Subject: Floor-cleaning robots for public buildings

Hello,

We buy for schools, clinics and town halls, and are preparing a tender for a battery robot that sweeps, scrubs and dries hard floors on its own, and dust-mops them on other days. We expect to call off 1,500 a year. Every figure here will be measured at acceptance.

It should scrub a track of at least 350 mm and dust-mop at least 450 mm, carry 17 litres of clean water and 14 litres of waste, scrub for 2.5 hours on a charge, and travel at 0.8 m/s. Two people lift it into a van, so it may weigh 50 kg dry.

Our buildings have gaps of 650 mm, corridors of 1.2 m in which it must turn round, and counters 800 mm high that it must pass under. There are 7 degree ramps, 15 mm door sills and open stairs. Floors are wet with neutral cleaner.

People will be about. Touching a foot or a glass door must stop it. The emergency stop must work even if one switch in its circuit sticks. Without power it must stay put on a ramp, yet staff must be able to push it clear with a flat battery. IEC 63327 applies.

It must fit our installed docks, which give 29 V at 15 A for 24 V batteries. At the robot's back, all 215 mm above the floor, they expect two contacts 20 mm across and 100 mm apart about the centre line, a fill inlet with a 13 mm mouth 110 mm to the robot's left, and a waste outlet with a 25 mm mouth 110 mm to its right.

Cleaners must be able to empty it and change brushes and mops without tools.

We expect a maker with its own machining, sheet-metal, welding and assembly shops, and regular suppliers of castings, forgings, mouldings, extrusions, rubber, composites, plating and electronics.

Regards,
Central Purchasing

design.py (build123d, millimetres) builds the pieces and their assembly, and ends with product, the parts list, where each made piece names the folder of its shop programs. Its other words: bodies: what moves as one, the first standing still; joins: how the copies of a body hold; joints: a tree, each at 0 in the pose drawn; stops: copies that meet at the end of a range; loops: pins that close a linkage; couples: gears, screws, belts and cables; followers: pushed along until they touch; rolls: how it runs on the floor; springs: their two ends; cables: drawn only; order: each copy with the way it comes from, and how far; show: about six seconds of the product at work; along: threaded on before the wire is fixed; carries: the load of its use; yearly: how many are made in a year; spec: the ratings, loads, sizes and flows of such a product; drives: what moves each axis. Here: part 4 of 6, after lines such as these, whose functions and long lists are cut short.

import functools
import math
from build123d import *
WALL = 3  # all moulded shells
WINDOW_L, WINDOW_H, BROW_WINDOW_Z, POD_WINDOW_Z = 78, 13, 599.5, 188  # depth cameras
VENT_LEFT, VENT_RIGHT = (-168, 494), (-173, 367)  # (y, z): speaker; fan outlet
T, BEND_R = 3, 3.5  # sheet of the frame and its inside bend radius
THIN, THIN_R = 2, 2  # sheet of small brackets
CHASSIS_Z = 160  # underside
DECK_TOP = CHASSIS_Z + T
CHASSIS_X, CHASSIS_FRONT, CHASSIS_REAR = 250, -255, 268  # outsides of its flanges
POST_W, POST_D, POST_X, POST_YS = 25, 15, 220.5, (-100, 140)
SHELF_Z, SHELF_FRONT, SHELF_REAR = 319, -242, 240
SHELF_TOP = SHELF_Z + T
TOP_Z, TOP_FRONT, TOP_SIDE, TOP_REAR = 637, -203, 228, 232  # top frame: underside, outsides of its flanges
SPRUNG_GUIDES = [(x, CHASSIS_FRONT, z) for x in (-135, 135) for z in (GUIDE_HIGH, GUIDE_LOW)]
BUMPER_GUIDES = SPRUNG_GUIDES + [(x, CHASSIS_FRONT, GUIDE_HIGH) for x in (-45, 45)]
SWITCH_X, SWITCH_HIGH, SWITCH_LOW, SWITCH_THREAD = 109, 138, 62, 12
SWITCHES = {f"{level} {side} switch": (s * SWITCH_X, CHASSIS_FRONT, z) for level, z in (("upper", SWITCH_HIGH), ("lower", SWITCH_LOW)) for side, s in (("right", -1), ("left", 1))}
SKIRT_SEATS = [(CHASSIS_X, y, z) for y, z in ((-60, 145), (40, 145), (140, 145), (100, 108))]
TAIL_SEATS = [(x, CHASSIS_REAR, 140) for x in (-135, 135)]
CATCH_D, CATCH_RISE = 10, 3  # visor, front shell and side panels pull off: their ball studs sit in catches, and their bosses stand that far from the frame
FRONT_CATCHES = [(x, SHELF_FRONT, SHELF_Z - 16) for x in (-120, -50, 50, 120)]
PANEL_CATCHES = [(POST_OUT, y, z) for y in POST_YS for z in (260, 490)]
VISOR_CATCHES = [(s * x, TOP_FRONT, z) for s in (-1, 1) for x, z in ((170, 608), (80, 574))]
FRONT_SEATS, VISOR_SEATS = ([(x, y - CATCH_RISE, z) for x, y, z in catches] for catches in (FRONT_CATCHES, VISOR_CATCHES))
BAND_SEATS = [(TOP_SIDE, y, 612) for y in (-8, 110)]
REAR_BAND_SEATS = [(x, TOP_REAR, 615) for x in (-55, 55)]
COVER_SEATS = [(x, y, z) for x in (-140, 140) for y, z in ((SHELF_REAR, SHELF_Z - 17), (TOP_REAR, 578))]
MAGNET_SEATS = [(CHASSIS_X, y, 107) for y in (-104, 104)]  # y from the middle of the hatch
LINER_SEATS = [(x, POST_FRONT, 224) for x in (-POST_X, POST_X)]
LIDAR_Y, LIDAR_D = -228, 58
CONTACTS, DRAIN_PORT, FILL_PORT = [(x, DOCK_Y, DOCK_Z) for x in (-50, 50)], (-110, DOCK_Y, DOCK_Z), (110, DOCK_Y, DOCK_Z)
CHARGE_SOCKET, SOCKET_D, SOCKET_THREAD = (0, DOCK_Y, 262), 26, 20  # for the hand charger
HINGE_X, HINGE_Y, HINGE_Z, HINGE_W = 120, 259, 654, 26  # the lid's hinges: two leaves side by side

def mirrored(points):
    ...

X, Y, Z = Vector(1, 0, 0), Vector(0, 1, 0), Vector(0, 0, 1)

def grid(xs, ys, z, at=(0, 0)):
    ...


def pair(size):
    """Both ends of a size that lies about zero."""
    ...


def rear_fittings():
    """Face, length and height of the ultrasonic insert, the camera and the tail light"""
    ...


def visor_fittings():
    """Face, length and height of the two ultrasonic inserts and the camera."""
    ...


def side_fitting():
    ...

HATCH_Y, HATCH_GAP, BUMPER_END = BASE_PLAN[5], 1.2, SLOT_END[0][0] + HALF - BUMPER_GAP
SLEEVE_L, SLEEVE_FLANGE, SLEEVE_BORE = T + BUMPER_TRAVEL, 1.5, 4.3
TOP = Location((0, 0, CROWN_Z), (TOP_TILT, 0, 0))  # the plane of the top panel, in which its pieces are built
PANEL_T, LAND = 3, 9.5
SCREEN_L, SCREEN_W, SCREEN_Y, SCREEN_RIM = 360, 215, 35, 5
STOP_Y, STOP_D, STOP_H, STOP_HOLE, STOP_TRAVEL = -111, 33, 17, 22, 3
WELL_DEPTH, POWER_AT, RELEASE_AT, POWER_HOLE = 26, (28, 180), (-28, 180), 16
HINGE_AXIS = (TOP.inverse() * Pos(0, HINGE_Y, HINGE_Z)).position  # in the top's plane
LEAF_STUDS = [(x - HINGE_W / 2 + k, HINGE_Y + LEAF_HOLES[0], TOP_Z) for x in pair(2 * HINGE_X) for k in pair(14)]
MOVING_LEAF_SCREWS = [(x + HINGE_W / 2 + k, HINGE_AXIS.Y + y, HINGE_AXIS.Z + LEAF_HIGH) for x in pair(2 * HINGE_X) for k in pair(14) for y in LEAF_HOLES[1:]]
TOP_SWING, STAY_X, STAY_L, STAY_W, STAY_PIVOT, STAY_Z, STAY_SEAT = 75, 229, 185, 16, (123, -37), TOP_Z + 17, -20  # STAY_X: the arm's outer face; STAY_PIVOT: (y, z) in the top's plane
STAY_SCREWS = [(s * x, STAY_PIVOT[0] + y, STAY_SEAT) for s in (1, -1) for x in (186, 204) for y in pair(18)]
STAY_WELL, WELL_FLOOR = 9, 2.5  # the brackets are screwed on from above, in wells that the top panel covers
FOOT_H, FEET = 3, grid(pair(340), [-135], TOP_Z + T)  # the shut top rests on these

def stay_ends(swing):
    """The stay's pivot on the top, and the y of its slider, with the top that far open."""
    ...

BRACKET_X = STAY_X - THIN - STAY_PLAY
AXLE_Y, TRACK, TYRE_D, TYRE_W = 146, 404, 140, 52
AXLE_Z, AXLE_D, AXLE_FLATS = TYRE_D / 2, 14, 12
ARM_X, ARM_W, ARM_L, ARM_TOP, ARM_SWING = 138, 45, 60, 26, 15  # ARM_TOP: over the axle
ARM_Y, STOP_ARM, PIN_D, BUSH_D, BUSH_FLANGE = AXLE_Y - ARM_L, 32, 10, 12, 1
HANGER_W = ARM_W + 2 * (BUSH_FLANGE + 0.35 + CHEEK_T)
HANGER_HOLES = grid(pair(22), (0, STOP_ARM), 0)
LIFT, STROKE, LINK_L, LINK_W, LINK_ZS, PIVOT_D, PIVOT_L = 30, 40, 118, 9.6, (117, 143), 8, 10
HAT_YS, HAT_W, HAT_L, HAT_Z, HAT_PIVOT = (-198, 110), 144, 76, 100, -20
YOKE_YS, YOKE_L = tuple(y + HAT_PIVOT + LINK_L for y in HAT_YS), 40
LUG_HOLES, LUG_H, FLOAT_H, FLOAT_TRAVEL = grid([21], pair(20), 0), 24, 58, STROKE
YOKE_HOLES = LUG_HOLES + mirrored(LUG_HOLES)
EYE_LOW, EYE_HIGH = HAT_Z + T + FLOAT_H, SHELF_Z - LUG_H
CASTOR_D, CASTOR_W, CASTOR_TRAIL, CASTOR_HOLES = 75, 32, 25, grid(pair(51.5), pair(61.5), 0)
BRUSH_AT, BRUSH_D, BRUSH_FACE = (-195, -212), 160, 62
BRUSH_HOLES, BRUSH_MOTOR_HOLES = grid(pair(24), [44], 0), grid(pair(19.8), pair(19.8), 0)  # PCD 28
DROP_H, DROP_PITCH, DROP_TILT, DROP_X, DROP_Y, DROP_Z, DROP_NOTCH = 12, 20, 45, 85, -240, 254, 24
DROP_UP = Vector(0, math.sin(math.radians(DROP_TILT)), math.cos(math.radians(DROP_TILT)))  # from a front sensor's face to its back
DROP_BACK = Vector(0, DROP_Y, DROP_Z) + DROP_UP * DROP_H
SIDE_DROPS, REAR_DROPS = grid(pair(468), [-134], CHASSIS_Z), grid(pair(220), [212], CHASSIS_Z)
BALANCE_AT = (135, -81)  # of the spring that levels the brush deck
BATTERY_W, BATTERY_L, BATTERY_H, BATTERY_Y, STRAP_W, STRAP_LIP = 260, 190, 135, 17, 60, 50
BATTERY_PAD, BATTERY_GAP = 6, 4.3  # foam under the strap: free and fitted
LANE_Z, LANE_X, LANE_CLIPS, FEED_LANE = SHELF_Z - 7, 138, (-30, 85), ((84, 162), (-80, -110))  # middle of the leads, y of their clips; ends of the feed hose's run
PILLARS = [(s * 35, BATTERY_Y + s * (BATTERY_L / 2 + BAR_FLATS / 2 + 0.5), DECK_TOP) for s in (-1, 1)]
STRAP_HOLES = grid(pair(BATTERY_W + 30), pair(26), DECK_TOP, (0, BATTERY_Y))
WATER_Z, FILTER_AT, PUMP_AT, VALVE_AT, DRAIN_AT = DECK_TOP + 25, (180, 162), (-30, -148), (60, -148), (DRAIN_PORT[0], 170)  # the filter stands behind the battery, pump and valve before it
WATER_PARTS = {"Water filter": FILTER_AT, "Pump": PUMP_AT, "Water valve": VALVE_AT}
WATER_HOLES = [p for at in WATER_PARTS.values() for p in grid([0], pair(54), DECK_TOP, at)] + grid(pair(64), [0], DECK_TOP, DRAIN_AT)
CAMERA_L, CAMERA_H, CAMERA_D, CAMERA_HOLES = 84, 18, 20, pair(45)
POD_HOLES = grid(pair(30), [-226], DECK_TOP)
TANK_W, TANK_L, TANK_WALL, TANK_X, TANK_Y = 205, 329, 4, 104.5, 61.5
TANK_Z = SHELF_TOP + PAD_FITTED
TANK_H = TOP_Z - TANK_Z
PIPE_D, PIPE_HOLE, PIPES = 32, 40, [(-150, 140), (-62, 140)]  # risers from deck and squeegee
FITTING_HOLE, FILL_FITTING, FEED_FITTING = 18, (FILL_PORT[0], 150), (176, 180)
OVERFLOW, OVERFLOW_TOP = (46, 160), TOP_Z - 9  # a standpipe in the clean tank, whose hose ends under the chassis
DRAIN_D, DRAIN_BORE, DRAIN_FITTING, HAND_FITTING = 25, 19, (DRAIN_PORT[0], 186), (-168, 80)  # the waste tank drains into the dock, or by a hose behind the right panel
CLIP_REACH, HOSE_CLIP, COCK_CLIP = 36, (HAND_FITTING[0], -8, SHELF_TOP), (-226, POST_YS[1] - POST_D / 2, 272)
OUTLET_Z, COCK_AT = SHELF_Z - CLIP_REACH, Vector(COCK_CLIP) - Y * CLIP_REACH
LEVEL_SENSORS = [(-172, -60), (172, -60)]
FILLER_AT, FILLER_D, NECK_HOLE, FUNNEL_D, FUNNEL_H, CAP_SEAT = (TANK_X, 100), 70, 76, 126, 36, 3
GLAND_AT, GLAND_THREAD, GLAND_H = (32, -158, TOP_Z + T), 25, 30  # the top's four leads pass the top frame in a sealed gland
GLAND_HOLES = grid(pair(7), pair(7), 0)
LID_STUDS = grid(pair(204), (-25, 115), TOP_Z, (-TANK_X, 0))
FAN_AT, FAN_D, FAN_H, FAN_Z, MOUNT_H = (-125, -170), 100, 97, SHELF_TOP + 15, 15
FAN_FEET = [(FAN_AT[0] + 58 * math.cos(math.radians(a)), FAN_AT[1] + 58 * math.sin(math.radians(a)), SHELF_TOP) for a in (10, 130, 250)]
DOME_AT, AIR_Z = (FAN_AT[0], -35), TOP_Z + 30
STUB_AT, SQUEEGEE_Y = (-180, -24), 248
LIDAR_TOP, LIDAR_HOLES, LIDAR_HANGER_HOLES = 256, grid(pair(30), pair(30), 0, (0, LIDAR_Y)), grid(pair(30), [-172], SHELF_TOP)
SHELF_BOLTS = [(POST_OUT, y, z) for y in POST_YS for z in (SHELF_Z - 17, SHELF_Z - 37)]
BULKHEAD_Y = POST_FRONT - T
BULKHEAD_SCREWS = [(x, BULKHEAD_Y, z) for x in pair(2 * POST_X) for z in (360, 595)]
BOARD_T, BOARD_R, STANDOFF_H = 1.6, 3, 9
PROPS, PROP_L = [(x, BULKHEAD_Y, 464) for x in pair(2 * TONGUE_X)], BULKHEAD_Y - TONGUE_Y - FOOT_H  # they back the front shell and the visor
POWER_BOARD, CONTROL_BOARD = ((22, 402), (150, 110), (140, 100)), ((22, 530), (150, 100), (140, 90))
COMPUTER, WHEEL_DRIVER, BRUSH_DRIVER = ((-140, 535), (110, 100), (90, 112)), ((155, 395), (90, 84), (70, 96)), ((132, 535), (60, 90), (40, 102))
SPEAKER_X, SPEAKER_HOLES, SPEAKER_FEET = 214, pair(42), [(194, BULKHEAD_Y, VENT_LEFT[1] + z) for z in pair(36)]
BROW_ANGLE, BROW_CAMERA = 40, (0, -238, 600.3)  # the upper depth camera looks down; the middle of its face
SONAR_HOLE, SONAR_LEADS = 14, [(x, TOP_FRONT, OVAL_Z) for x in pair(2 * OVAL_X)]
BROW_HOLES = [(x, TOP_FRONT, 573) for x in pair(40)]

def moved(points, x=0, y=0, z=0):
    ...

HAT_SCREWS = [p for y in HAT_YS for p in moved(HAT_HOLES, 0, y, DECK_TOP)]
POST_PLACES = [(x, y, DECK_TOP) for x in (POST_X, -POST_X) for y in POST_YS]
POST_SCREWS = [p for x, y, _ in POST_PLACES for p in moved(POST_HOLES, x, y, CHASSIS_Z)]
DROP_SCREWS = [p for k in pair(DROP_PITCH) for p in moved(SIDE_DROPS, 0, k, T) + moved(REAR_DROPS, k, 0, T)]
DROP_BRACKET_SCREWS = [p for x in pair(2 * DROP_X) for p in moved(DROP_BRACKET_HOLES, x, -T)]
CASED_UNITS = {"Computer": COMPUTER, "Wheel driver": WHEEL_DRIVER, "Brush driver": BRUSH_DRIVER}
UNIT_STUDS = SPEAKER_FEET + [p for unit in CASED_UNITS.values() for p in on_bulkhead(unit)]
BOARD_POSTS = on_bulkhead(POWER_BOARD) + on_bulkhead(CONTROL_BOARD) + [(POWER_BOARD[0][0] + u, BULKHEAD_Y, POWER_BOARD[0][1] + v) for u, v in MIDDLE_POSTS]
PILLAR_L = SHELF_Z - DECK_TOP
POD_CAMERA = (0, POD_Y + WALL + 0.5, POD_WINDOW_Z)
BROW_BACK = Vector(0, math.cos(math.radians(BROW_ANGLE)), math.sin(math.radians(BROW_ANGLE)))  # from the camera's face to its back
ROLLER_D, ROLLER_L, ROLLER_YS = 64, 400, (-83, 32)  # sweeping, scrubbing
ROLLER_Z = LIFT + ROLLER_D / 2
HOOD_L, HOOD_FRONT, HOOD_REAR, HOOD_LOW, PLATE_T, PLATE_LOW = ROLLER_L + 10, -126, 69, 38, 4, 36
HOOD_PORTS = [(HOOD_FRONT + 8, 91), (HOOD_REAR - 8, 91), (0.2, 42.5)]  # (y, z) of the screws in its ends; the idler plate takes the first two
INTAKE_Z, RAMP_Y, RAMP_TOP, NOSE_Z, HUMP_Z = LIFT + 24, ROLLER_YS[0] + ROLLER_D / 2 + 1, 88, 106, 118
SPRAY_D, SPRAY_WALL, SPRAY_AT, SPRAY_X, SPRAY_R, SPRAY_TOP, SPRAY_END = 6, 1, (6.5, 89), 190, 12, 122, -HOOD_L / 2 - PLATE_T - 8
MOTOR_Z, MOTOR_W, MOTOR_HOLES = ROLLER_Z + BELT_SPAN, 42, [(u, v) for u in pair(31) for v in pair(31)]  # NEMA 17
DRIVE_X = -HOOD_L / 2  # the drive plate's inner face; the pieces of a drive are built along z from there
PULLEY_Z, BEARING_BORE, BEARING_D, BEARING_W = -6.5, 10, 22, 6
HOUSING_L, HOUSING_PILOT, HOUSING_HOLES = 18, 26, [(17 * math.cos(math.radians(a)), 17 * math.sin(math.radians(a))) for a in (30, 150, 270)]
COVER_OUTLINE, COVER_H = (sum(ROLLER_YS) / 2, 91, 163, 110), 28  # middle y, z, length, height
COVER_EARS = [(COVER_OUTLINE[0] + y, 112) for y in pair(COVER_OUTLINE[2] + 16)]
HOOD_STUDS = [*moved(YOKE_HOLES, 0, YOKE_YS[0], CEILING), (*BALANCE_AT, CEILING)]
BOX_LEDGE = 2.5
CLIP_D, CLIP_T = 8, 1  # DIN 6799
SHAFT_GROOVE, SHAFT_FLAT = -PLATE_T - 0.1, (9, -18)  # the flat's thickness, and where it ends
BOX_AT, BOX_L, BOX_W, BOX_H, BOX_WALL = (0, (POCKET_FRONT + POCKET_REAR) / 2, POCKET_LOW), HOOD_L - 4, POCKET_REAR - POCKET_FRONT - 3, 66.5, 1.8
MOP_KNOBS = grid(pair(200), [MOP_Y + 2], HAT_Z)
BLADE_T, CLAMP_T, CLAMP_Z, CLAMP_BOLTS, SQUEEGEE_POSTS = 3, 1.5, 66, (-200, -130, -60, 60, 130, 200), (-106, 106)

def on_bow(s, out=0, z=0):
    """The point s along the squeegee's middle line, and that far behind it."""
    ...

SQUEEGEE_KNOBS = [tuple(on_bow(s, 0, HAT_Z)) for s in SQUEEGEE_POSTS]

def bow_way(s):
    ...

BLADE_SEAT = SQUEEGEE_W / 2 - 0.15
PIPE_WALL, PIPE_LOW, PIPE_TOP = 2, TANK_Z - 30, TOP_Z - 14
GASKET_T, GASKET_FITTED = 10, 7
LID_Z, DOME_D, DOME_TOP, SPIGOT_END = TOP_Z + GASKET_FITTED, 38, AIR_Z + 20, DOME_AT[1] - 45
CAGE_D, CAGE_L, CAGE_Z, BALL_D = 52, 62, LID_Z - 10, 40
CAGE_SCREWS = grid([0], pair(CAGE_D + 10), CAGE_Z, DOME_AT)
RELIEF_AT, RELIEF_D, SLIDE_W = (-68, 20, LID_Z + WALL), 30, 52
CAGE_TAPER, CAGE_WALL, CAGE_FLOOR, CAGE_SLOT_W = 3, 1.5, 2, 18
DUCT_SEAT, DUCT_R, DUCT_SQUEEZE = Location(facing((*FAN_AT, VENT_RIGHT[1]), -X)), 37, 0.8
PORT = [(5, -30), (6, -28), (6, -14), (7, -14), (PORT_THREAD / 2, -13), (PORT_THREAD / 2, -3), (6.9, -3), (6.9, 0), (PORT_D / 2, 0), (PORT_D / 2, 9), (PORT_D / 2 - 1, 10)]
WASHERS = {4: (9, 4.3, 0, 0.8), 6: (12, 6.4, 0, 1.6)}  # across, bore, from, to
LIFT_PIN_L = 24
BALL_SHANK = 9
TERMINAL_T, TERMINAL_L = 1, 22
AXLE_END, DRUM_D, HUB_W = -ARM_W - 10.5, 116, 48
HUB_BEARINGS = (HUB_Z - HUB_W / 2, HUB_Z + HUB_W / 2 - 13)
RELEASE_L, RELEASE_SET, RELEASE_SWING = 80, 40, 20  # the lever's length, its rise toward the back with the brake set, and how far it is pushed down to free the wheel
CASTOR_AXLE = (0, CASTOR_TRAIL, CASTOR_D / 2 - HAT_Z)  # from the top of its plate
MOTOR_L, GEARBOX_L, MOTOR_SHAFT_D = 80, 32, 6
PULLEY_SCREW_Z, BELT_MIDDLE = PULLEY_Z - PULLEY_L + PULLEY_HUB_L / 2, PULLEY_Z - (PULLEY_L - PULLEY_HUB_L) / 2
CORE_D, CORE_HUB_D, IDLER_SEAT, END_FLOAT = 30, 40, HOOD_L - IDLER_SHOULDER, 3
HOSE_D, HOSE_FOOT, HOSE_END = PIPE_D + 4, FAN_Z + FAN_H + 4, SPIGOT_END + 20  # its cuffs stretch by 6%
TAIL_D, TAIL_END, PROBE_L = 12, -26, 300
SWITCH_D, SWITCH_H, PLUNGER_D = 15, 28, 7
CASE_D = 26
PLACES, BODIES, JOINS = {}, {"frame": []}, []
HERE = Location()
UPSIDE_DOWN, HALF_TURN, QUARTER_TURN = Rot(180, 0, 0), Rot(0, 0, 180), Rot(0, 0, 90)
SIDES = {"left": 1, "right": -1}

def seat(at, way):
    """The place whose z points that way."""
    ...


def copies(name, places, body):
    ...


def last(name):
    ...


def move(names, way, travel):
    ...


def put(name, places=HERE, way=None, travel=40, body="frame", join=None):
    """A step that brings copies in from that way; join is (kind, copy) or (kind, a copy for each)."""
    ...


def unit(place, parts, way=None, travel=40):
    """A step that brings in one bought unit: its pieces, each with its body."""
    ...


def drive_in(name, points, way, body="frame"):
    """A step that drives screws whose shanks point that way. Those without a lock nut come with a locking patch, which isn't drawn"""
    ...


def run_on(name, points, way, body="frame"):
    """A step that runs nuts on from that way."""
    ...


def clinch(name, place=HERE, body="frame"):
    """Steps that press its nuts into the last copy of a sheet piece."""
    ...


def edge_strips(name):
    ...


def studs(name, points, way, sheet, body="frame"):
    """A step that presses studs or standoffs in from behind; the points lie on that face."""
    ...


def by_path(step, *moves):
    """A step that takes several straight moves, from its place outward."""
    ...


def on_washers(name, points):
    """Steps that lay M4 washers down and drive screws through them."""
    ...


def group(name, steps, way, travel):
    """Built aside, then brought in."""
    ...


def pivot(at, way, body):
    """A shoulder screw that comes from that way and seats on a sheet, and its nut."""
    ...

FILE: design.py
def base():
    steps = [put("Chassis"), *clinch("Chassis"), studs("Stud M5x8", [(*BALANCE_AT, DECK_TOP)], -Z, "Chassis"), *edge_strips("Chassis"),
             put("Spring guide", Pos(*BALANCE_AT, CHASSIS_Z) * UPSIDE_DOWN, -Z, 10), put("Pillar", [Pos(p) for p in PILLARS], Z)]
    for name, y in zip(("Front post", "Rear post"), POST_YS):
        steps.append(put(name, [Pos(s * POST_X, y, DECK_TOP) for s in (1, -1)], Z))
    steps.append(drive_in("Screw M5x12", POST_SCREWS + moved(PILLARS, z=-T), Z))
    for side, s in SIDES.items():
        steps += [put(f"{side.title()} skirt", HERE, X * s, 120), drive_in("Tapping screw 4.2x13", [(s * (x - T), y, z) for x, y, z in SKIRT_SEATS], X * s)]
    return steps + [put("Tail", HERE, Y, 60), drive_in("Tapping screw 4.2x13", moved(TAIL_SEATS, y=-T), Y)]


def front_drop_sensors():
    steps = []
    for side, s in SIDES.items():
        place, back = Pos(s * DROP_X, 0, 0), DROP_BACK + X * s * DROP_X
        front = [put("Drop bracket", place), *clinch("Drop bracket", place), put("Drop sensor", seat(back, DROP_UP), -DROP_UP, 20),
                 drive_in("Screw M3x8", [back + DROP_UP * THIN + X * x for x in pair(DROP_PITCH)], -DROP_UP)]
        steps += group(f"{side} drop sensor", front, -Z, 80)
    return steps + [drive_in("Screw M4x8", DROP_BRACKET_SCREWS, Y)]


def drop_sensors():
    return [put("Drop sensor", [Pos(p) * QUARTER_TURN for p in SIDE_DROPS] + [Pos(p) for p in REAR_DROPS], -Z, 140), drive_in("Screw M3x8", DROP_SCREWS, -Z)]


def bumper():
    steps, behind = [], moved(BUMPER_GUIDES, y=T)
    for name, at in SWITCHES.items():
        steps += [unit(seat(Vector(at) + Y * T, -Y), [("Bumper switch", "frame"), ("Switch plunger", name)], Y, 25), run_on("Switch nut", [at], -Y)]
    shell = [put("Bumper", body="bumper"), put("Bumper foam", HERE, -Y, 40, "bumper", ("glue", "Bumper-1")), put("Bumper spring", [seat(p, -Y) for p in SPRUNG_GUIDES], Y, 15)]
    return steps + [*group("bumper", shell, -Y, 240), put("Bumper sleeve", [seat(p, Y) for p in behind], Y, 10, "bumper"),
                    drive_in("Tapping screw 4.2x19", moved(behind, y=SLEEVE_FLANGE), -Y, "bumper")]


def side_brush():
    face = Pos(*BRUSH_AT, BRUSH_FACE)
    steps = [put("Brush hanger", Pos(*BRUSH_AT)), *clinch("Brush hanger", Pos(*BRUSH_AT)), unit(face, [("Gear motor", "frame"), ("Gear motor shaft", "side brush")], Z, 120),
             drive_in("Screw M3x8", moved(BRUSH_MOTOR_HOLES, *BRUSH_AT, BRUSH_FACE - T), Z), put("Side brush", face, -Z, 30, "side brush", ("snap", "Gear motor shaft-1"))]
    return [*group("side brush", steps, -Z, 170), drive_in("Screw M5x10", moved(BRUSH_HOLES, *BRUSH_AT, DECK_TOP), -Z)]


LINKS = [(f"{side} {level}", s, z) for side, s in SIDES.items() for level, z in zip(("lower", "upper"), LINK_ZS)]


def linkage(tool, k):
    """Yoke, lugs, actuator and links of a lift. The deck has studs for them, the rear tool bolts."""
    y, top = YOKE_YS[k], HAT_Z + T
    bolts = moved(YOKE_HOLES, 0, y, top + T)
    steps = [put("Link yoke", Pos(0, y, 0), Z, 60, tool), put("Float lug", [Pos(0, y, top) * turn for turn in (HERE, HALF_TURN)], Z, 60, tool),
             run_on("Lock nut M5", bolts, Z, tool) if tool == "deck" else drive_in("Screw M5x16", bolts, -Z, tool),
             unit(Pos(0, y, EYE_HIGH), [("Actuator case", f"{tool} actuator"), ("Actuator rod", f"{tool} rod")], Z, 60),
             put("Spring pin", seat((0, y, EYE_LOW), X), -X, LIFT_PIN_L, f"{tool} rod", ("press", last("Actuator rod")))]
    for name, s, z in LINKS:
        steps += [put("Link", seat((s * (HAT_W + PIVOT_L) / 2, y - LINK_L, z), X), X * s, 30, f"{tool} {name} link"), *pivot((s * HAT_W / 2, y, z), X * s, tool)]
    return steps


def hat(k):
    return [put("Link hat", Pos(0, HAT_YS[k], 0)), *clinch("Link hat", Pos(0, HAT_YS[k], 0))]


def hat_pivots(k):
    return [step for _, s, z in LINKS for step in pivot((s * HAT_W / 2, HAT_YS[k] + HAT_PIVOT, z), X * s, "frame")]


ROLLERS = dict(zip(("sweeping", "scrubbing"), ROLLER_YS))


def bearing(place, inner, outer, way, travel=30):
    return unit(place, [("Bearing inner ring", inner), ("Bearing outer ring", outer)], way, travel)


def roller_drive(job, y):
    roller, rotor, outside = f"{job} roller", f"{job} rotor", DRIVE_X - PLATE_T
    low, high = seat((DRIVE_X, y, ROLLER_Z), X), seat((DRIVE_X, y, MOTOR_Z), X)
    # On the bench press: the inboard bearing onto the bare shaft, that into the housing by its outer ring, and the outboard bearing by both rings, with the shaft's dog on the anvil
    shaft = [put("Roller shaft", low * HALF_TURN, body=roller), bearing(low * Pos(0, 0, HOUSING_L - BEARING_W), roller, "deck", -X, 50)]
    cartridge = [put("Bearing housing", low, body="deck"), *group(f"{job} shaft", shaft, X, 60), bearing(low * Pos(0, 0, -PLATE_T), roller, "deck", -X),
                 put("Retaining clip", low * Pos(0, 0, SHAFT_GROOVE - CLIP_T) * QUARTER_TURN, -Z, 20, roller, ("snap", last("Roller shaft")))]
    for name, holder in (("Bearing outer ring", "Bearing housing"), ("Bearing inner ring", "Roller shaft")):
        JOINS.extend([f"{name}-{len(PLACES[name]) - k}", last(holder), "press"] for k in (0, 1))
    steps, x = group(f"{job} cartridge", cartridge, X, 60), DRIVE_X + PULLEY_SCREW_Z
    return steps + [drive_in("Screw M3x8", [(outside, y + u, ROLLER_Z + v) for u, v in HOUSING_HOLES], X, "deck"),
                    unit(high, [(f"{job.title()} motor", "deck"), (f"{job.title()} motor shaft", rotor)], X, 40),
                    drive_in("Screw M3x8", [(outside, y + u, MOTOR_Z + v) for u, v in MOTOR_HOLES], X, "deck"),
                    put("Large pulley", low * HALF_TURN, -X, 30, roller), drive_in("Set screw M5x8", [(x, y, ROLLER_Z - SHAFT_FLAT[0] + BEARING_BORE / 2 - 8)], Z, roller),
                    put("Small pulley", high, -X, 30, rotor), drive_in("Set screw M3x4", [(x, y, MOTOR_Z + MOTOR_SHAFT_D / 2 - 0.5 + 4)], -Z, rotor),
                    {**put("Belt", low, body="deck"), "in_place": "wound"}]  # the belt is looped over both pulleys with the motor low in its slots


def brush_deck():
    outside, far = DRIVE_X - PLATE_T, PLATE_T - DRIVE_X
    steps = [put("Deck hood", body="deck"), studs("Stud M5x16", HOOD_STUDS[:4], Z, "Deck hood", "deck"), studs("Stud M5x8", HOOD_STUDS[4:], Z, "Deck hood", "deck"),
             put("Spring guide", Pos(*BALANCE_AT, HAT_Z), Z, 10, "deck"), put("Litter flap", HERE, X, 420, "deck"), put("Ramp lip", HERE, X, 420, "deck"),
             put("Hose stub", Pos(*STUB_AT, HUMP_Z), Z, 20, "deck", ("glue", "Deck hood-1")), by_path(put("Spray pipe", body="deck"), (0, 0, -30), (0, 12, 0), (0, 0, -60)),
             put("Pipe elbow", Pos(SPRAY_X, SPRAY_AT[0], HAT_Z), Z, 30, "deck", ("press", "Spray pipe-1"))]
    steps += group("drive end", [put("Drive plate", body="deck"), *clinch("Drive plate", body="deck"), *[step for job, y in ROLLERS.items() for step in roller_drive(job, y)]], -X, 130)
    steps += [drive_in("Screw M4x12", [(outside, *p) for p in HOOD_PORTS], X, "deck"), put("Pipe cap", seat((SPRAY_END, *SPRAY_AT), X), -X, 30, "deck", ("press", "Spray pipe-1")),
              put("Belt cover", Location(Plane((outside, 2 * COVER_OUTLINE[0], 0), -Y, -X)), -X, 40, "deck"), drive_in("Screw M4x10", [(outside - 2.5, *p) for p in COVER_EARS], X, "deck")]
    for job, y in ROLLERS.items():
        place, name = seat((DRIVE_X, y, ROLLER_Z), X), f"{job.title()} roller"
        steps += group(f"{job} roller", [put(name, place, body=f"{job} roller"), bearing(place * Pos(0, 0, IDLER_SEAT - BEARING_W), "deck", f"{job} roller", X)], X, 420)
        JOINS.append([last("Bearing outer ring"), last(name), "press"])
    steps += group("idler end", [put("Idler plate", body="deck"), put("Idler pin", [seat((-DRIVE_X, y, ROLLER_Z), -X) for y in ROLLER_YS], -X, 20, "deck"),
                                 drive_in("Screw M5x12", [(far, y, ROLLER_Z) for y in ROLLER_YS], -X, "deck")], X, 30)
    steps += [drive_in("Thumb screw M4x12", [(far, *p) for p in HOOD_PORTS[:2]], -X, "deck"), *linkage("deck", 0), put("Balance spring", Pos(*BALANCE_AT, HAT_Z), Z, 30)]
    under = Pos(0, HAT_YS[0], HAT_Z)
    castor = unit(under, [("Castor plate", "frame"), ("Castor fork", "castor")], -Z, 20)
    castor["put"] += copies("Castor wheel", [under * seat(CASTOR_AXLE, X)], "castor wheel")
    steps += group("castor", [*hat(0), castor, {**drive_in("Screw M6x16", moved(CASTOR_HOLES, 0, HAT_YS[0], HAT_Z - T), Z), "travel": HAT_Z + 20},
                              run_on("Lock nut M6", moved(CASTOR_HOLES, 0, HAT_YS[0], HAT_Z + T), Z)], -Y, 80)
    return [*group("brush deck", steps + hat_pivots(0), -Z, 320), drive_in("Screw M5x10", HAT_SCREWS[:4], -Z)]


def wheel(side, s):
    arm, x = f"{side} arm", s * ARM_X
    hinge, hub = Pos(x, ARM_Y, AXLE_Z), seat((x + s * ARM_W / 2, AXLE_Y, AXLE_Z), X * s)
    motor = unit(hub, [("Hub motor stator", arm), ("Hub motor brake", arm), ("Hub motor rotor", f"{side} wheel"), ("Tyre", f"{side} wheel")], X * s, 70)
    motor["put"] += copies("Hub motor bearing", [hub * Pos(0, 0, z) for z in HUB_BEARINGS], f"{side} wheel")
    motor["put"] += copies("Hub motor release", [hub * Rot(0, 0, s * RELEASE_SET)], f"{side} release")
    steps = [put("Wheel arm", hinge, body=arm), put("Buffer", Pos(x, AXLE_Y, AXLE_Z + ARM_TOP), Z, 20, arm), run_on("Lock nut M6", [(x, AXLE_Y, AXLE_Z + ARM_TOP - T)], -Z, arm)]
    steps += [put("Bush", seat((x + k * ARM_W / 2, ARM_Y, AXLE_Z), X * k), X * k, 12, arm, ("press", last("Wheel arm"))) for k in (-1, 1)]
    cheek, pins = hinge * Pos(0, STOP_ARM / 2, 0), grid([x], (ARM_Y, ARM_Y + STOP_ARM), AXLE_Z)
    fitted = lambda name, place, way: group(f"{side} {name}", [put("Wheel cheek", place), *clinch("Wheel cheek", place)], way, 40)
    steps += [*fitted("first cheek", cheek, X), put("Arm pin", [seat(p, X) for p in pins], -X, 70), drive_in("Screw M6x16", moved(pins, HANGER_W / 2), -X),
              *fitted("second cheek", cheek * HALF_TURN, -X), drive_in("Screw M6x16", moved(pins, -HANGER_W / 2), X)]
    steps += [put("Axle spacer", seat((x, AXLE_Y, AXLE_Z), X), -Z, 30, arm), motor, run_on("Axle nut", [(x - s * ARM_W / 2, AXLE_Y, AXLE_Z)], -X * s, arm),
              put("Wheel spring", Pos(x, AXLE_Y, AXLE_Z + ARM_TOP), Z, 30)]
    return [put("Buffer", Pos(x, AXLE_Y, CHASSIS_Z) * UPSIDE_DOWN, -Z, 20), run_on("Lock nut M6", [(x, AXLE_Y, DECK_TOP)], Z),
            *group(f"{side} wheel", steps, -Z, 170), drive_in("Screw M5x10", moved(HANGER_HOLES, x, ARM_Y, DECK_TOP), -Z)]


def rear_tool():
    tool = "rear tool"
    squeegee = [put("Squeegee body", body=tool), put("Insert", [Pos(p) for p in moved(SQUEEGEE_KNOBS, z=-T)], Z, 12, tool, ("press", "Squeegee body-1"))]
    squeegee += [put(f"{end} {what}", HERE, way, 30, tool) for what in ("blade", "clamp") for end, way in (("Front", -Y), ("Rear", Y))]
    face = BLADE_SEAT + BLADE_T + CLAMP_T
    for s in CLAMP_BOLTS:
        squeegee += [drive_in("Screw M4x40", [on_bow(s, -face, CLAMP_Z)], bow_way(s), tool), run_on("Lock nut M4", [on_bow(s, face, CLAMP_Z)], bow_way(s), tool)]
    mop = [put("Mop holder", body=tool), put("Insert", [Pos(p) for p in moved(MOP_KNOBS, z=-T)], Z, 12, tool, ("press", "Mop holder-1")),
           put("Mop sole", HERE, -Z, 20, tool, ("glue", "Mop holder-1")), put("Mop pad", HERE, -Z, 20, tool, ("glue", "Mop sole-1"))]
    steps = [put("Tool carrier", body=tool), *group("squeegee", squeegee, -Z, 40), drive_in("Star knob M5x10", SQUEEGEE_KNOBS, -Z, tool),
             *group("mop", mop, -Z, 30), drive_in("Star knob M5x10", MOP_KNOBS, -Z, tool),
             *linkage(tool, 1), run_on("Lock nut M5", moved(YOKE_HOLES, 0, YOKE_YS[1], HAT_Z - T), -Z, tool), *group("rear hat", hat(1), -Y, 80), *hat_pivots(1)]
    return [*group(tool, steps, -Z, 320), drive_in("Screw M5x10", HAT_SCREWS[4:], -Z)]


def lower_bay():
    place, pad = Pos(0, BATTERY_Y, DECK_TOP), Pos((BATTERY_W - STRAP_LIP) / 2 - 1, 0, BATTERY_H + BATTERY_GAP - BATTERY_PAD)
    steps = [put("Battery", place, Z, 480)]
    for side, turn in zip(SIDES, (HERE, HALF_TURN)):
        steps += group(f"{side} strap", [put("Battery strap", place * turn), put("Battery pad", place * turn * pad, -Z, 10, join=("glue", last("Battery strap")))], Z, 480)
    steps += [drive_in("Screw M5x8", moved(STRAP_HOLES, z=THIN), -Z), put("Drain valve", Pos(*DRAIN_AT, DECK_TOP), Z, 200)]
    steps += [put(name, Pos(*at, DECK_TOP) * QUARTER_TURN, Z, 200) for name, at in WATER_PARTS.items()]
    pod = [put("Pod bracket"), put("Depth camera", seat(POD_CAMERA, -Y), -Y, 20), drive_in("Screw M3x6", [(x, POD_CAMERA[1] + CAMERA_D + THIN, POD_WINDOW_Z) for x in CAMERA_HOLES], -Y)]
    return steps + [*group("pod", pod, Z, 60), drive_in("Screw M4x8", moved(POD_HOLES, z=THIN), -Z), drive_in("Screw M4x10", moved(WATER_HOLES, z=T), -Z),
                    put("Slot liner", HERE, Z, 470), drive_in("Screw M4x12", moved(LINER_SEATS, y=-WALL), Y)]


PADS = [(x, y, SHELF_TOP) for x, y in ((60, -60), (135, -65), (60, 70), (160, 70), (88, 195), (140, 195), (-60, -60), (-135, -65), (-60, 70), (-160, 20), (-55, 195), (-160, 195))]


def shelf():
    lugs = [p for y in YOKE_YS for p in moved(LUG_HOLES, 0, y, SHELF_TOP)]
    lidar = [put("Lidar hanger"), *clinch("Lidar hanger"), put("Lidar", Pos(0, LIDAR_Y, LIDAR_TOP), -Z, 20), drive_in("Screw M3x6", moved(LIDAR_HOLES, z=LIDAR_TOP + THIN), -Z)]
    rear, front = (Vector(*p, SHELF_Z) for p in FEED_LANE)
    hose_clips = [Location(Plane(rear + (front - rear) * k, (rear - front).cross(Z), Z)) for k in (0.3, 0.7)]
    steps = [put("Shelf"), *clinch("Shelf"), *edge_strips("Shelf"), put("Actuator lug", [Pos(0, y, SHELF_Z) * UPSIDE_DOWN for y in YOKE_YS], -Z), drive_in("Screw M5x16", lugs, -Z), run_on("Lock nut M5", moved(lugs, z=-2 * T), -Z),
             *group("lidar", lidar, -Z, 40), drive_in("Screw M4x8", LIDAR_HANGER_HOLES, -Z), put("Tank pad", [Pos(p) for p in PADS], Z, 10, join=("glue", "Shelf-1")),
             put("Pipe clip", Pos(HOSE_CLIP) * Pos(0, 0, -T), -Z, 20), drive_in("Screw M5x10", [HOSE_CLIP], -Z), *front_drop_sensors(),
             put("Cable clip", [Pos(LANE_X, y, SHELF_Z) for y in LANE_CLIPS], -Z, 10, join=("glue", "Shelf-1")), put("Hose clip", hose_clips, -Z, 10, join=("glue", "Shelf-1")),
             put("Isolator", [Pos(p) for p in FAN_FEET], Z, 15), run_on("Lock nut M4", moved(FAN_FEET, z=-T), -Z),
             unit(Pos(*FAN_AT, FAN_Z), [("Fan", "frame"), ("Fan impeller", "impeller")], Z, 20), *on_washers("Screw M4x8", moved(FAN_FEET, z=MOUNT_H + T))]
    return [*group("shelf", steps, Z, 430), drive_in("Screw M5x35", SHELF_BOLTS, -X), drive_in("Screw M5x35", mirrored(SHELF_BOLTS), X), drive_in("Screw M5x12", moved(PILLARS, z=PILLAR_L + T), -Z),
            *[by_path(step, (50 * step["from"][0], 0, 0), (0, 0, -25), (0, out, 0)) for y, out in zip(YOKE_YS, (-190, 90)) for step in pivot((PIVOT_L / 2, y, EYE_HIGH), -X, "frame")]]


def on_wall(unit, out=0, u=0, v=0):
    """A point before the bulkhead, from the middle of a unit."""
    x, z = unit[0]
    return Vector(x + u, BULKHEAD_Y - out, z + v)


def bulkhead():
    y, z = VENT_LEFT
    speaker = [put("Speaker", seat((SPEAKER_X, y, z), X), X, 40), drive_in("Screw M3x5", [(SPEAKER_X - THIN, y + u, z + v) for u in SPEAKER_HOLES for v in SPEAKER_HOLES], X)]
    steps = [put("Bulkhead"), *[studs(name, moved(points, y=T), -Y, "Bulkhead") for name, points in (("Standoff", BOARD_POSTS), ("Stud M4x12", UNIT_STUDS), ("Stud M5x12", PROPS))],
             put("Power board", seat(on_wall(POWER_BOARD, STANDOFF_H), -Y), -Y), put("Control board", seat(on_wall(CONTROL_BOARD, STANDOFF_H), -Y), -Y),
             drive_in("Screw M3x6", moved(BOARD_POSTS, y=-STANDOFF_H - BOARD_T), Y), *[put(name, seat(on_wall(case), -Y), -Y) for name, case in CASED_UNITS.items()], put("Speaker bracket", HERE, -Y),
             run_on("Lock nut M4", moved(UNIT_STUDS, y=-THIN), -Y), *speaker, put("Visor prop", [seat(p, -Y) for p in PROPS], -Y, 15)]
    steps.append(put("Bump stop", [seat(p, Y) for p in moved(PROPS, y=-PROP_L)], -Y, 10, join=("glue", steps[-1]["put"])))
    return [*group("bulkhead", steps, Z, 300), drive_in("Screw M4x12", BULKHEAD_SCREWS, Y), put("Exhaust duct", DUCT_SEAT, -X, 30, join=("press", "Fan-1"))]


CATCHES = {}


def catches(shell, catch, points, way, holders):
    """A step that pushes a shell's catches into the frame from behind."""
    step = put(catch, [seat(p, way) for p in points], -way, 30, join=("snap", holders))
    CATCHES[shell] = points, way, step["put"]
    return step


def with_studs(shell):
    """Steps that give a shell the ball studs for its catches."""
    points, way, holders = CATCHES[shell]
    return [put(shell), put("Ball stud", [seat(Vector(p) + way * CATCH_RISE, -way) for p in points], -way, BALL_SHANK + 3, join=("snap", holders))]


def frame_catches():
    steps = [catches("Front shell", "Short catch", FRONT_CATCHES, -Y, "Shelf-1")]
    for n, (side, s) in enumerate(SIDES.items(), 1):
        posts = [f"{end} post-{n}" for end in ("Front", "Front", "Rear", "Rear")]
        steps.append(catches(f"{side.title()} panel", "Long catch", [(s * x, y, z) for x, y, z in PANEL_CATCHES], X * s, posts))
    return steps


def pull_off_shells():
    """They go on once every lead is plugged in and every clamp is tight. The visor follows the fall of the top."""
    front, (_, _, lens) = visor_fittings()[:2], visor_fittings()
    visor = [*with_studs("Visor"), put("Front sonar", [seat(face, -Y) * turn for (face, _, _), turn in zip(front, (HERE, HALF_TURN))], -Y, 25, join=("snap", "Visor-1")),
             put("Camera", seat(lens[0], -Y), -Y, 25, join=("snap", "Visor-1"))]
    built, brought = group("visor", visor, -Y, 130)
    steps = [*group("front shell", with_studs("Front shell"), -Y, 170), built, by_path(brought, (0, -14, 0), (0, -130, -4))]
    for side, s in SIDES.items():
        steps += group(f"{side} panel", with_studs(f"{side.title()} panel"), X * s, 60)
    return steps


def fitted_tank(name, s, fittings, neck=False):
    """Each fitting: its piece, its grommet, its places and the height of its origin."""
    steps = [put(name, Pos(s * TANK_X, TANK_Y, TANK_Z))]
    if neck:
        steps.append(put("Filler neck", Pos(*FILLER_AT, TOP_Z), Z, 20, join=("weld", last(name))))
    JOINS.extend([last(name), f"Tank pad-{k + 1}", "rests"] for k, p in enumerate(PADS) if p[0] * s > 0)
    for piece, seal, points, z in fittings:
        steps.append(put(seal, [Pos(*p, TANK_Z) for p in points], -Z, 12, join=("press", last(name))))
        if piece:
            steps.append(put(piece, [Pos(*p, z) for p in points], -Z, TANK_H, join=("press", steps[-1]["put"])))
    return group(name.lower(), steps, Z, 340)


def tanks():
    small, large = "Small grommet", "Large grommet"
    steps = fitted_tank("Clean tank", 1, [("Large tail", small, [FILL_FITTING], TANK_Z), ("Small tail", small, [FEED_FITTING], TANK_Z), ("Level sensor", small, LEVEL_SENSORS[1:], TANK_Z),
                                          ("Riser", large, [OVERFLOW], OVERFLOW_TOP - PIPE_TOP + PIPE_LOW)], neck=True)
    steps += fitted_tank("Waste tank", -1, [("Waste outlet", large, [DRAIN_FITTING], TANK_Z), ("Level sensor", small, LEVEL_SENSORS[:1], TANK_Z), ("Riser", large, PIPES, PIPE_LOW),
                                            (None, large, [HAND_FITTING], TANK_Z)])
    # An air valve on each riser: the one in use gets all the suction
    for n, (at, aside) in enumerate(zip(PIPES, (-10, 8)), 2):
        steps.append(by_path(put("Air valve", Pos(*at, PIPE_LOW), join=("press", f"Riser-{n}")), (0, 0, -30), (aside, 0, 0), (0, 170, 0)))
    return steps + [by_path(put("Stop cock", Pos(*FEED_FITTING, TANK_Z + TAIL_END), join=("press", "Small tail-1")), (0, 0, -14), (0, 90, 0)),
                    by_path(put("Outlet elbow", Pos(*HAND_FITTING, TANK_Z), join=("press", last(large))), (0, 0, -34), (-120, 0, 0)),
                    put("Pipe clip", seat(COCK_CLIP, Y), -X, 60), drive_in("Screw M5x25", moved([COCK_CLIP], y=POST_D), -Y),
                    by_path(put("Drain cock", seat(COCK_AT, Y), join=("snap", "Pipe clip-2")), (0, -34, 0), (-120, 0, 0))]


def in_top(points):
    return [(TOP * Pos(p)).position for p in points]


STAY_TOP, STAY_FOOT = stay_ends(0)[0], Vector(0, stay_ends(0)[1], STAY_Z)


def stay_screw(at, out, body):
    return [put("Stay screw", seat(at, out), out, 16, body), run_on("Lock nut M6", [at - out * THIN], -out, body)]


def stay(side, s):
    """Rail and arm, with a shoulder screw as the slider."""
    body, out = f"{side} stay", X * s
    arm = Location(Plane(STAY_TOP + out * (STAY_X - THIN / 2), STAY_FOOT - STAY_TOP, X))
    return group(body, [put(f"{side.title()} rail"), put("Stay arm", arm, -out, 20, body), *stay_screw(STAY_FOOT + out * STAY_X, out, body)], Z, 50)


def stay_bracket(side, s):
    place = TOP * Pos(0, STAY_PIVOT[0], 0) * (HERE if s > 0 else HALF_TURN)
    return [*group(f"{side} stay bracket", [put("Stay bracket", place, body="top"), *clinch("Stay bracket", place, "top")], Z, 40), *stay_screw(STAY_TOP + X * s * BRACKET_X, X * s, "top")]


def collar_group():
    back = Vector(BROW_CAMERA) + BROW_BACK * (CAMERA_D + THIN)
    brow = [put("Brow bracket"), put("Depth camera", seat(BROW_CAMERA, -BROW_BACK), -BROW_BACK, 20), drive_in("Screw M3x6", [back + X * x for x in CAMERA_HOLES], -BROW_BACK)]
    steps = [put("Top frame"), *clinch("Top frame"), *edge_strips("Top frame"), put("Cable grommet", [seat(p, Y) for p in SONAR_LEADS], -Y, 15, join=("snap", "Top frame-1")),
             studs("Stud M4x12", LEAF_STUDS, Z, "Top frame"), studs("Stud M5x25", LID_STUDS, Z, "Top frame"), *group("brow", brow, -Y, 30), drive_in("Screw M4x8", moved(BROW_HOLES, y=-THIN), Y),
             put("Cable gland", Pos(GLAND_AT), Z, 15), run_on("Gland nut", moved([GLAND_AT], z=-T), -Z), catches("Visor", "Short catch", VISOR_CATCHES, -Y, "Top frame-1")]
    for side, s in SIDES.items():
        steps += [put(f"{side.title()} band", HERE, X * s, 40), drive_in("Tapping screw 4.2x13", [(s * (x - T), y, z) for x, y, z in BAND_SEATS], X * s)]
    steps += [put("Sonar", seat(mirrored([side_fitting()])[0], -X), -X, 25, join=("snap", "Right band-1")),
              put("Rear band", HERE, Y, 100), drive_in("Tapping screw 4.2x13", moved(REAR_BAND_SEATS, y=-T), Y)]
    return [*group("collar", steps, Z, 200), *stay("left", 1), *stay("right", -1), drive_in("Screw M5x16", [(x, y, TOP_Z + T + THIN) for x, y, _ in POST_PLACES], -Z)]


FLOAT_Z = CAGE_Z - CAGE_L + CAGE_FLOOR + BALL_D / 2
FLOAT_RISE = round(CAGE_Z - math.sqrt(BALL_D ** 2 - (DOME_D - 4.2) ** 2) / 2 - FLOAT_Z, 1)


def tank_lid():
    """The hose is clamped on the fan, from the right side; its other end only pushes onto the lid, so that the lid lifts off without a tool."""
    hose = [put("Air hose", join=("press", "Tank lid-1")), put("Hose clamp", Pos(*FAN_AT, HOSE_FOOT + 10) * QUARTER_TURN * UPSIDE_DOWN, -Z, 20, join=("clamp", "Air hose-1"))]
    steps = [put("Tank lid"), put("Lid gasket", HERE, -Z, 60, join=("glue", "Tank lid-1")), put("Float", Pos(*DOME_AT, FLOAT_Z), -Z, 20, "float"),
             put("Float cage", Pos(*DOME_AT, CAGE_Z), -Z, 70), drive_in("Tapping screw 2.9x9.5", moved(CAGE_SCREWS, z=-2), Z),
             put("Air filter", Pos(*DOME_AT, CAGE_Z), -Z, 70, join=("press", "Float cage-1")), *group("air hose", hose, -Y, 30), put("Relief valve", Pos(RELIEF_AT), Z, 12, join=("snap", "Tank lid-1"))]
    JOINS.append(["Air hose-1", "Fan-1", "press"])
    return [put("Debris basket", HERE, Z, 100, join=("rests", "Waste tank-1")), *group("tank lid", steps, Z, 210), run_on("Knurled nut", moved(LID_STUDS, z=GASKET_FITTED + WALL), Z),
            put("Filler cap", Pos(*FILLER_AT, TOP_Z + CAP_SEAT), Z, 60, join=("press", "Filler neck-1"))]

def top():
    up = Plane(TOP).z_dir
    steps = [put("Top ring", TOP, body="top")]
    for name, at in (("Power button", POWER_AT), ("Release button", RELEASE_AT)):
        button = TOP * Pos(*at, -WELL_DEPTH)
        steps += [put(name, button, up, 50, "top"), put("Button nut", button * Pos(0, 0, -2.5) * UPSIDE_DOWN, -up, 25, "top")]
    for x in pair(2 * HINGE_X):
        names = copies("Fixed leaf", [Pos(x, HINGE_Y, HINGE_Z)], "frame") + copies("Moving leaf", [TOP * Pos(HINGE_AXIS + X * x)], "top")
        steps.append(move(names, -up, 50))
    steps.append(drive_in("Tapping screw 4.2x13", in_top(moved(MOVING_LEAF_SCREWS, z=-T)), up, "top"))
    stop = TOP * Pos(0, STOP_Y, 0)
    panel = [put("Top panel", TOP, body="top", join=("glue", "Top ring-1")), unit(stop, [("Stop button body", "top"), ("Stop button head", "stop button")], up, 50),
             put("Stop button nut", stop * Pos(0, 0, -PANEL_T) * UPSIDE_DOWN, -up, 40, "top")]
    return [put("Bump stop", [Pos(p) * UPSIDE_DOWN for p in FEET], Z, 10, join=("glue", "Top frame-1")), *stay_bracket("left", 1), *stay_bracket("right", -1), *group("top", steps, Z, 80),
            {**run_on("Lock nut M4", moved(LEAF_STUDS, z=2 * T), Z), "travel": 70},
            put("Screw M4x8", [TOP * Pos(p) for p in moved(STAY_SCREWS, z=WELL_FLOOR)], up, 30, "top"),
            put("Screen", TOP * Pos(0, SCREEN_Y, 0), up, 30, "top", ("glue", "Top ring-1")), put("Flap", TOP, up, 30, "flap"), *group("top panel", panel, up, 50)]


TERMINALS = moved(CONTACTS, y=-WASHERS[6][3] - 5.2)  # on the first nuts


def rear_cover():
    """Each charging lead is clamped between two nuts, metal on metal."""
    steps = [put("Rear cover")]
    steps += [put(name, [seat(p, Y) for p in moved(points, y=WALL)], Y, 50)
              for name, points in (("Dock contact", CONTACTS), ("Dock port", [FILL_PORT]), ("Drain port", [DRAIN_PORT]), ("Charge socket", [CHARGE_SOCKET]))]
    steps += [put(name, [seat(p, -Y) for p in points], -Y, 40) for name, points in
              (("Washer M6", CONTACTS), ("Nut M6", moved(CONTACTS, y=-WASHERS[6][3])), ("Port nut", [FILL_PORT]), ("Drain port nut", [DRAIN_PORT]), ("Socket nut", [CHARGE_SOCKET]))]
    steps += [put("Ring terminal", [seat(p, -Y) * HALF_TURN for p in TERMINALS], -Y, 20), run_on("Lock nut M6", moved(TERMINALS, y=-TERMINAL_T), -Y),
              put("Check valve", seat(Vector(FILL_PORT) + Y * (WALL + PORT[0][1]), Y), -Y, 20, join=("press", "Dock port-1"))]
    JOINS.append(["Drain port-1", "Drain valve-1", "press"])
    steps += [put(name, seat(face, Y), Y, 25, join=("snap", "Rear cover-1")) for name, (face, _, _) in zip(("Sonar", "Camera", "Tail light"), rear_fittings())]
    return [*group("rear cover", steps, Y, 130), drive_in("Screw M4x8", moved(COVER_SEATS, y=WALL), -Y)]


def hatch(side, s):
    place = Pos(0, HATCH_Y, 0) * (HERE if s > 0 else HALF_TURN)
    steps = [put("Hatch", place), put("Magnet", [place * seat(p, X) for p in MAGNET_SEATS], -X * s, 10, join=("glue", last("Hatch")))]
    JOINS.extend([name, "Chassis-1", "magnet"] for name in steps[-1]["put"])
    return group(f"{side} hatch", steps, X * s, 40)


def dust_box():
    steps = [put("Dust box", Pos(BOX_AT), body="deck", join=("rests", "Deck hood-1")), put("Dust screen", Pos(BOX_AT) * Pos(0, 0, BOX_H), Z, 10, "deck", ("rests", "Dust box-1"))]
    built, brought = group("dust box", steps, X, 480)
    return [built, by_path(brought, (0, 0, BOX_LEDGE + 0.3), (480, 0, 0))]


ORDER = [*base(), *drop_sensors(), *bumper(), *side_brush(), *brush_deck(), *wheel("left", 1), *wheel("right", -1), *rear_tool(), *lower_bay(), *shelf(), *bulkhead(), *frame_catches(),
         *tanks(), *collar_group(), *tank_lid(), *top(), *pull_off_shells(), *rear_cover(), *dust_box(), *hatch("left", 1), *hatch("right", -1)]

# ---------------------------------------------------------------- harness and hoses
# Where the plugs stand on the boards, from their middles
POWER_PLUGS = {"battery": (52, -42), "dock": (22, -42), "wheels": (64, -8), "brushes": (64, 16), "fan": (-2, 20), "control": (0, 46), "computer": (-48, 46),
               "stop": (30, 46), "button": (44, 46), "brakes": (57, 46), "release": (68, 34)}
DROP_PLUGS = [f"{side} {place} drop" for place in ("front", "side", "rear") for side in SIDES]
CONTROL_PLUGS = {"supply": (-38, -42), "side brush": (-10, -42), "deck lift": (2, -42), "tool lift": (14, -42), "pump": (26, -42), "water valve": (38, -42), "drain valve": (50, -42),
                 "left sonar": (40, 42), "right sonar": (24, 42), "side sonar": (8, 42), "rear sonar": (-8, 42), "light": (-22, 42), "computer": (-38, 42), "battery": (55, 42),
                 "drivers": (67, 24), "deck air valve": (67, 0), "squeegee air valve": (67, -22), **{name: (-68, 32 - 13 * k) for k, name in enumerate(DROP_PLUGS)},
                 "left bumper": (-54, 34), "right bumper": (-54, 23), "clean level": (-54, 10), "waste level": (-54, -3)}
PLUG_OUT = STANDOFF_H + BOARD_T


def laid(d, finish, through):
    return {"d": d, "finish": finish, "through": [[body, [round(v, 1) for v in p], [round(v, 3) for v in u]] for body, p, u in through]}


def cable(d, *way, finish="black rubber"):
    """Runs straight between its corners and rounds each; a body's name carries the corners after it."""
    body, corners = "frame", []
    for stop in way:
        if isinstance(stop, str):
            body = stop
        else:
            corners.append((body, Vector(stop)))
    points = [p for _, p in corners]
    legs = [b - a for a, b in zip(points, points[1:])]
    through = [(*corners[0], legs[0].normalized())]
    for k, ((body, p), a, b) in enumerate(zip(corners[1:], legs, legs[1:])):
        run = min(4 * d * math.tan(math.radians(a.get_angle(b)) / 2) + 1, a.length * (0.49 if k else 0.95), b.length * (0.49 if k < len(legs) - 2 else 0.95))
        through += [(body, p - a.normalized() * run, a.normalized()), (body, p + b.normalized() * run, b.normalized())]
    through.append((*corners[-1], legs[-1].normalized()))
    return laid(d, finish, through)


def leaves(unit, u, v, lane, out=CASE_D):
    """A lead's first two corners: at a unit on the bulkhead, and at y = lane before it."""
    start = on_wall(unit, out, u, v)
    return [start, Vector(start.X, lane, start.Z)]


def power(plug, lane):
    return leaves(POWER_BOARD, *POWER_PLUGS[plug], lane, PLUG_OUT)


def control(plug, lane):
    return leaves(CONTROL_BOARD, *CONTROL_PLUGS[plug], lane, PLUG_OUT)


def computer(port, lane):
    return leaves(COMPUTER, 50, 42 - 12 * port, lane)


def down(lead, x, z):
    """Goes on through one of the shelf's windows to that height."""
    start, prop = lead[-1], PROPS[1]
    past_prop = [(min(start.X, prop[0] - 24), start.Y, prop[2] - 25)] if -40 < start.X < prop[0] < x and start.Z > prop[2] else []
    return [*lead, *past_prop, (x, start.Y, SHELF_TOP + 16), (x, start.Y, z)]


def astern(lead, x, y):
    """Goes down, and back through the clips over the battery's way out."""
    return [*down(lead, x, LANE_Z - 18), (x, POST_YS[0], LANE_Z), (x, y, LANE_Z)]


def to_top(lead, hole, x, *end):
    """Goes up through the gland, back over the tanks, round by the hinges and forward again under the top."""
    gland = Vector(GLAND_AT) + Vector(GLAND_HOLES[hole])
    return [*lead, (gland.X, lead[-1].Y, TOP_Z - 42), gland - Z * 22, gland + Z * (GLAND_H + 18), (x, gland.Y + 40, gland.Z + GLAND_H + 18), (x, -70, TOP_Z + 10), (x, HINGE_Y - 38, TOP_Z + 10), "top", (x, HINGE_Y - 38, TOP_Z + 36), *end]


def to_rear(lead, x, z, end):
    """Goes astern, and up behind the shelf and the tanks."""
    lane, y = x - 96, TOP_REAR + 1
    return [*astern(lead, x, 130), (x, 165, z), (lane, 251, z), (lane, 248, 360), (lane, y, 410), (end.X + 10, y, end.Z - 16), end]


def to_wheel(side, s, x):
    way = [(s * 150, 192, 178), (s * 150, 192, 120), f"{side} arm", (s * 96, 186, AXLE_Z), (s * 80, AXLE_Y, AXLE_Z), (s * (ARM_X + ARM_W / 2 + AXLE_END), AXLE_Y, AXLE_Z)]
    start = leaves(WHEEL_DRIVER, x, -35, -166)
    lead = astern(start, start[0].X, 192) if s > 0 else [*down(start, start[0].X, 275), (-144, -135, 275), (-142, -60, 178), (-142, 160, 178), way[0]]
    lead.pop(2)
    return cable(7, *lead, *way[1:])


def to_base(side, s):
    """Leads to one side's drop sensors, and to its two bumper switches, which lie in series."""
    window, low, flange = (120 if s > 0 else -46), CHASSIS_Z - DROP_H / 2, CHASSIS_FRONT + T
    under = lambda name, lane, x: [*down(control(f"{side} {name}", lane), window, 262), (s * x, -115, 262), (s * x, -115, low - 2)]
    (_, side_y, _), (_, rear_y, _), eye = SIDE_DROPS[0], REAR_DROPS[0], DROP_BACK - DROP_UP * DROP_H / 2
    start, link = control(f"{side} rear drop", -162), (s * SWITCH_X, flange + SWITCH_D / 2)
    rear = astern(start, 142, rear_y) if s > 0 else [*down(start, window, 268), (-130, -125, 268), (-137, -100, 173), (-137, rear_y, 173)]
    return [cable(3, *down(control(f"{side} front drop", -190), window, 284), (s * 116, -205, 284), (s * 116, eye.Y, eye.Z), (s * (DROP_X + 14), eye.Y, eye.Z)),
            cable(3, *under("side drop", -156, 130), (s * 150, side_y, low), (s * (SIDE_DROPS[1][0] - 7), side_y, low)),
            cable(3, *rear, (s * 138, rear_y, low), (s * (REAR_DROPS[1][0] + 14), rear_y, low)),
            cable(3, *under("bumper", -144, 116)[:-1], (s * 116, -115, 146), (s * SWITCH_X, -200, SWITCH_HIGH), (s * SWITCH_X, flange + SWITCH_D, SWITCH_HIGH)),
            cable(3, (*link, SWITCH_HIGH - SWITCH_H / 2), (*link, SWITCH_LOW + SWITCH_H / 2))]
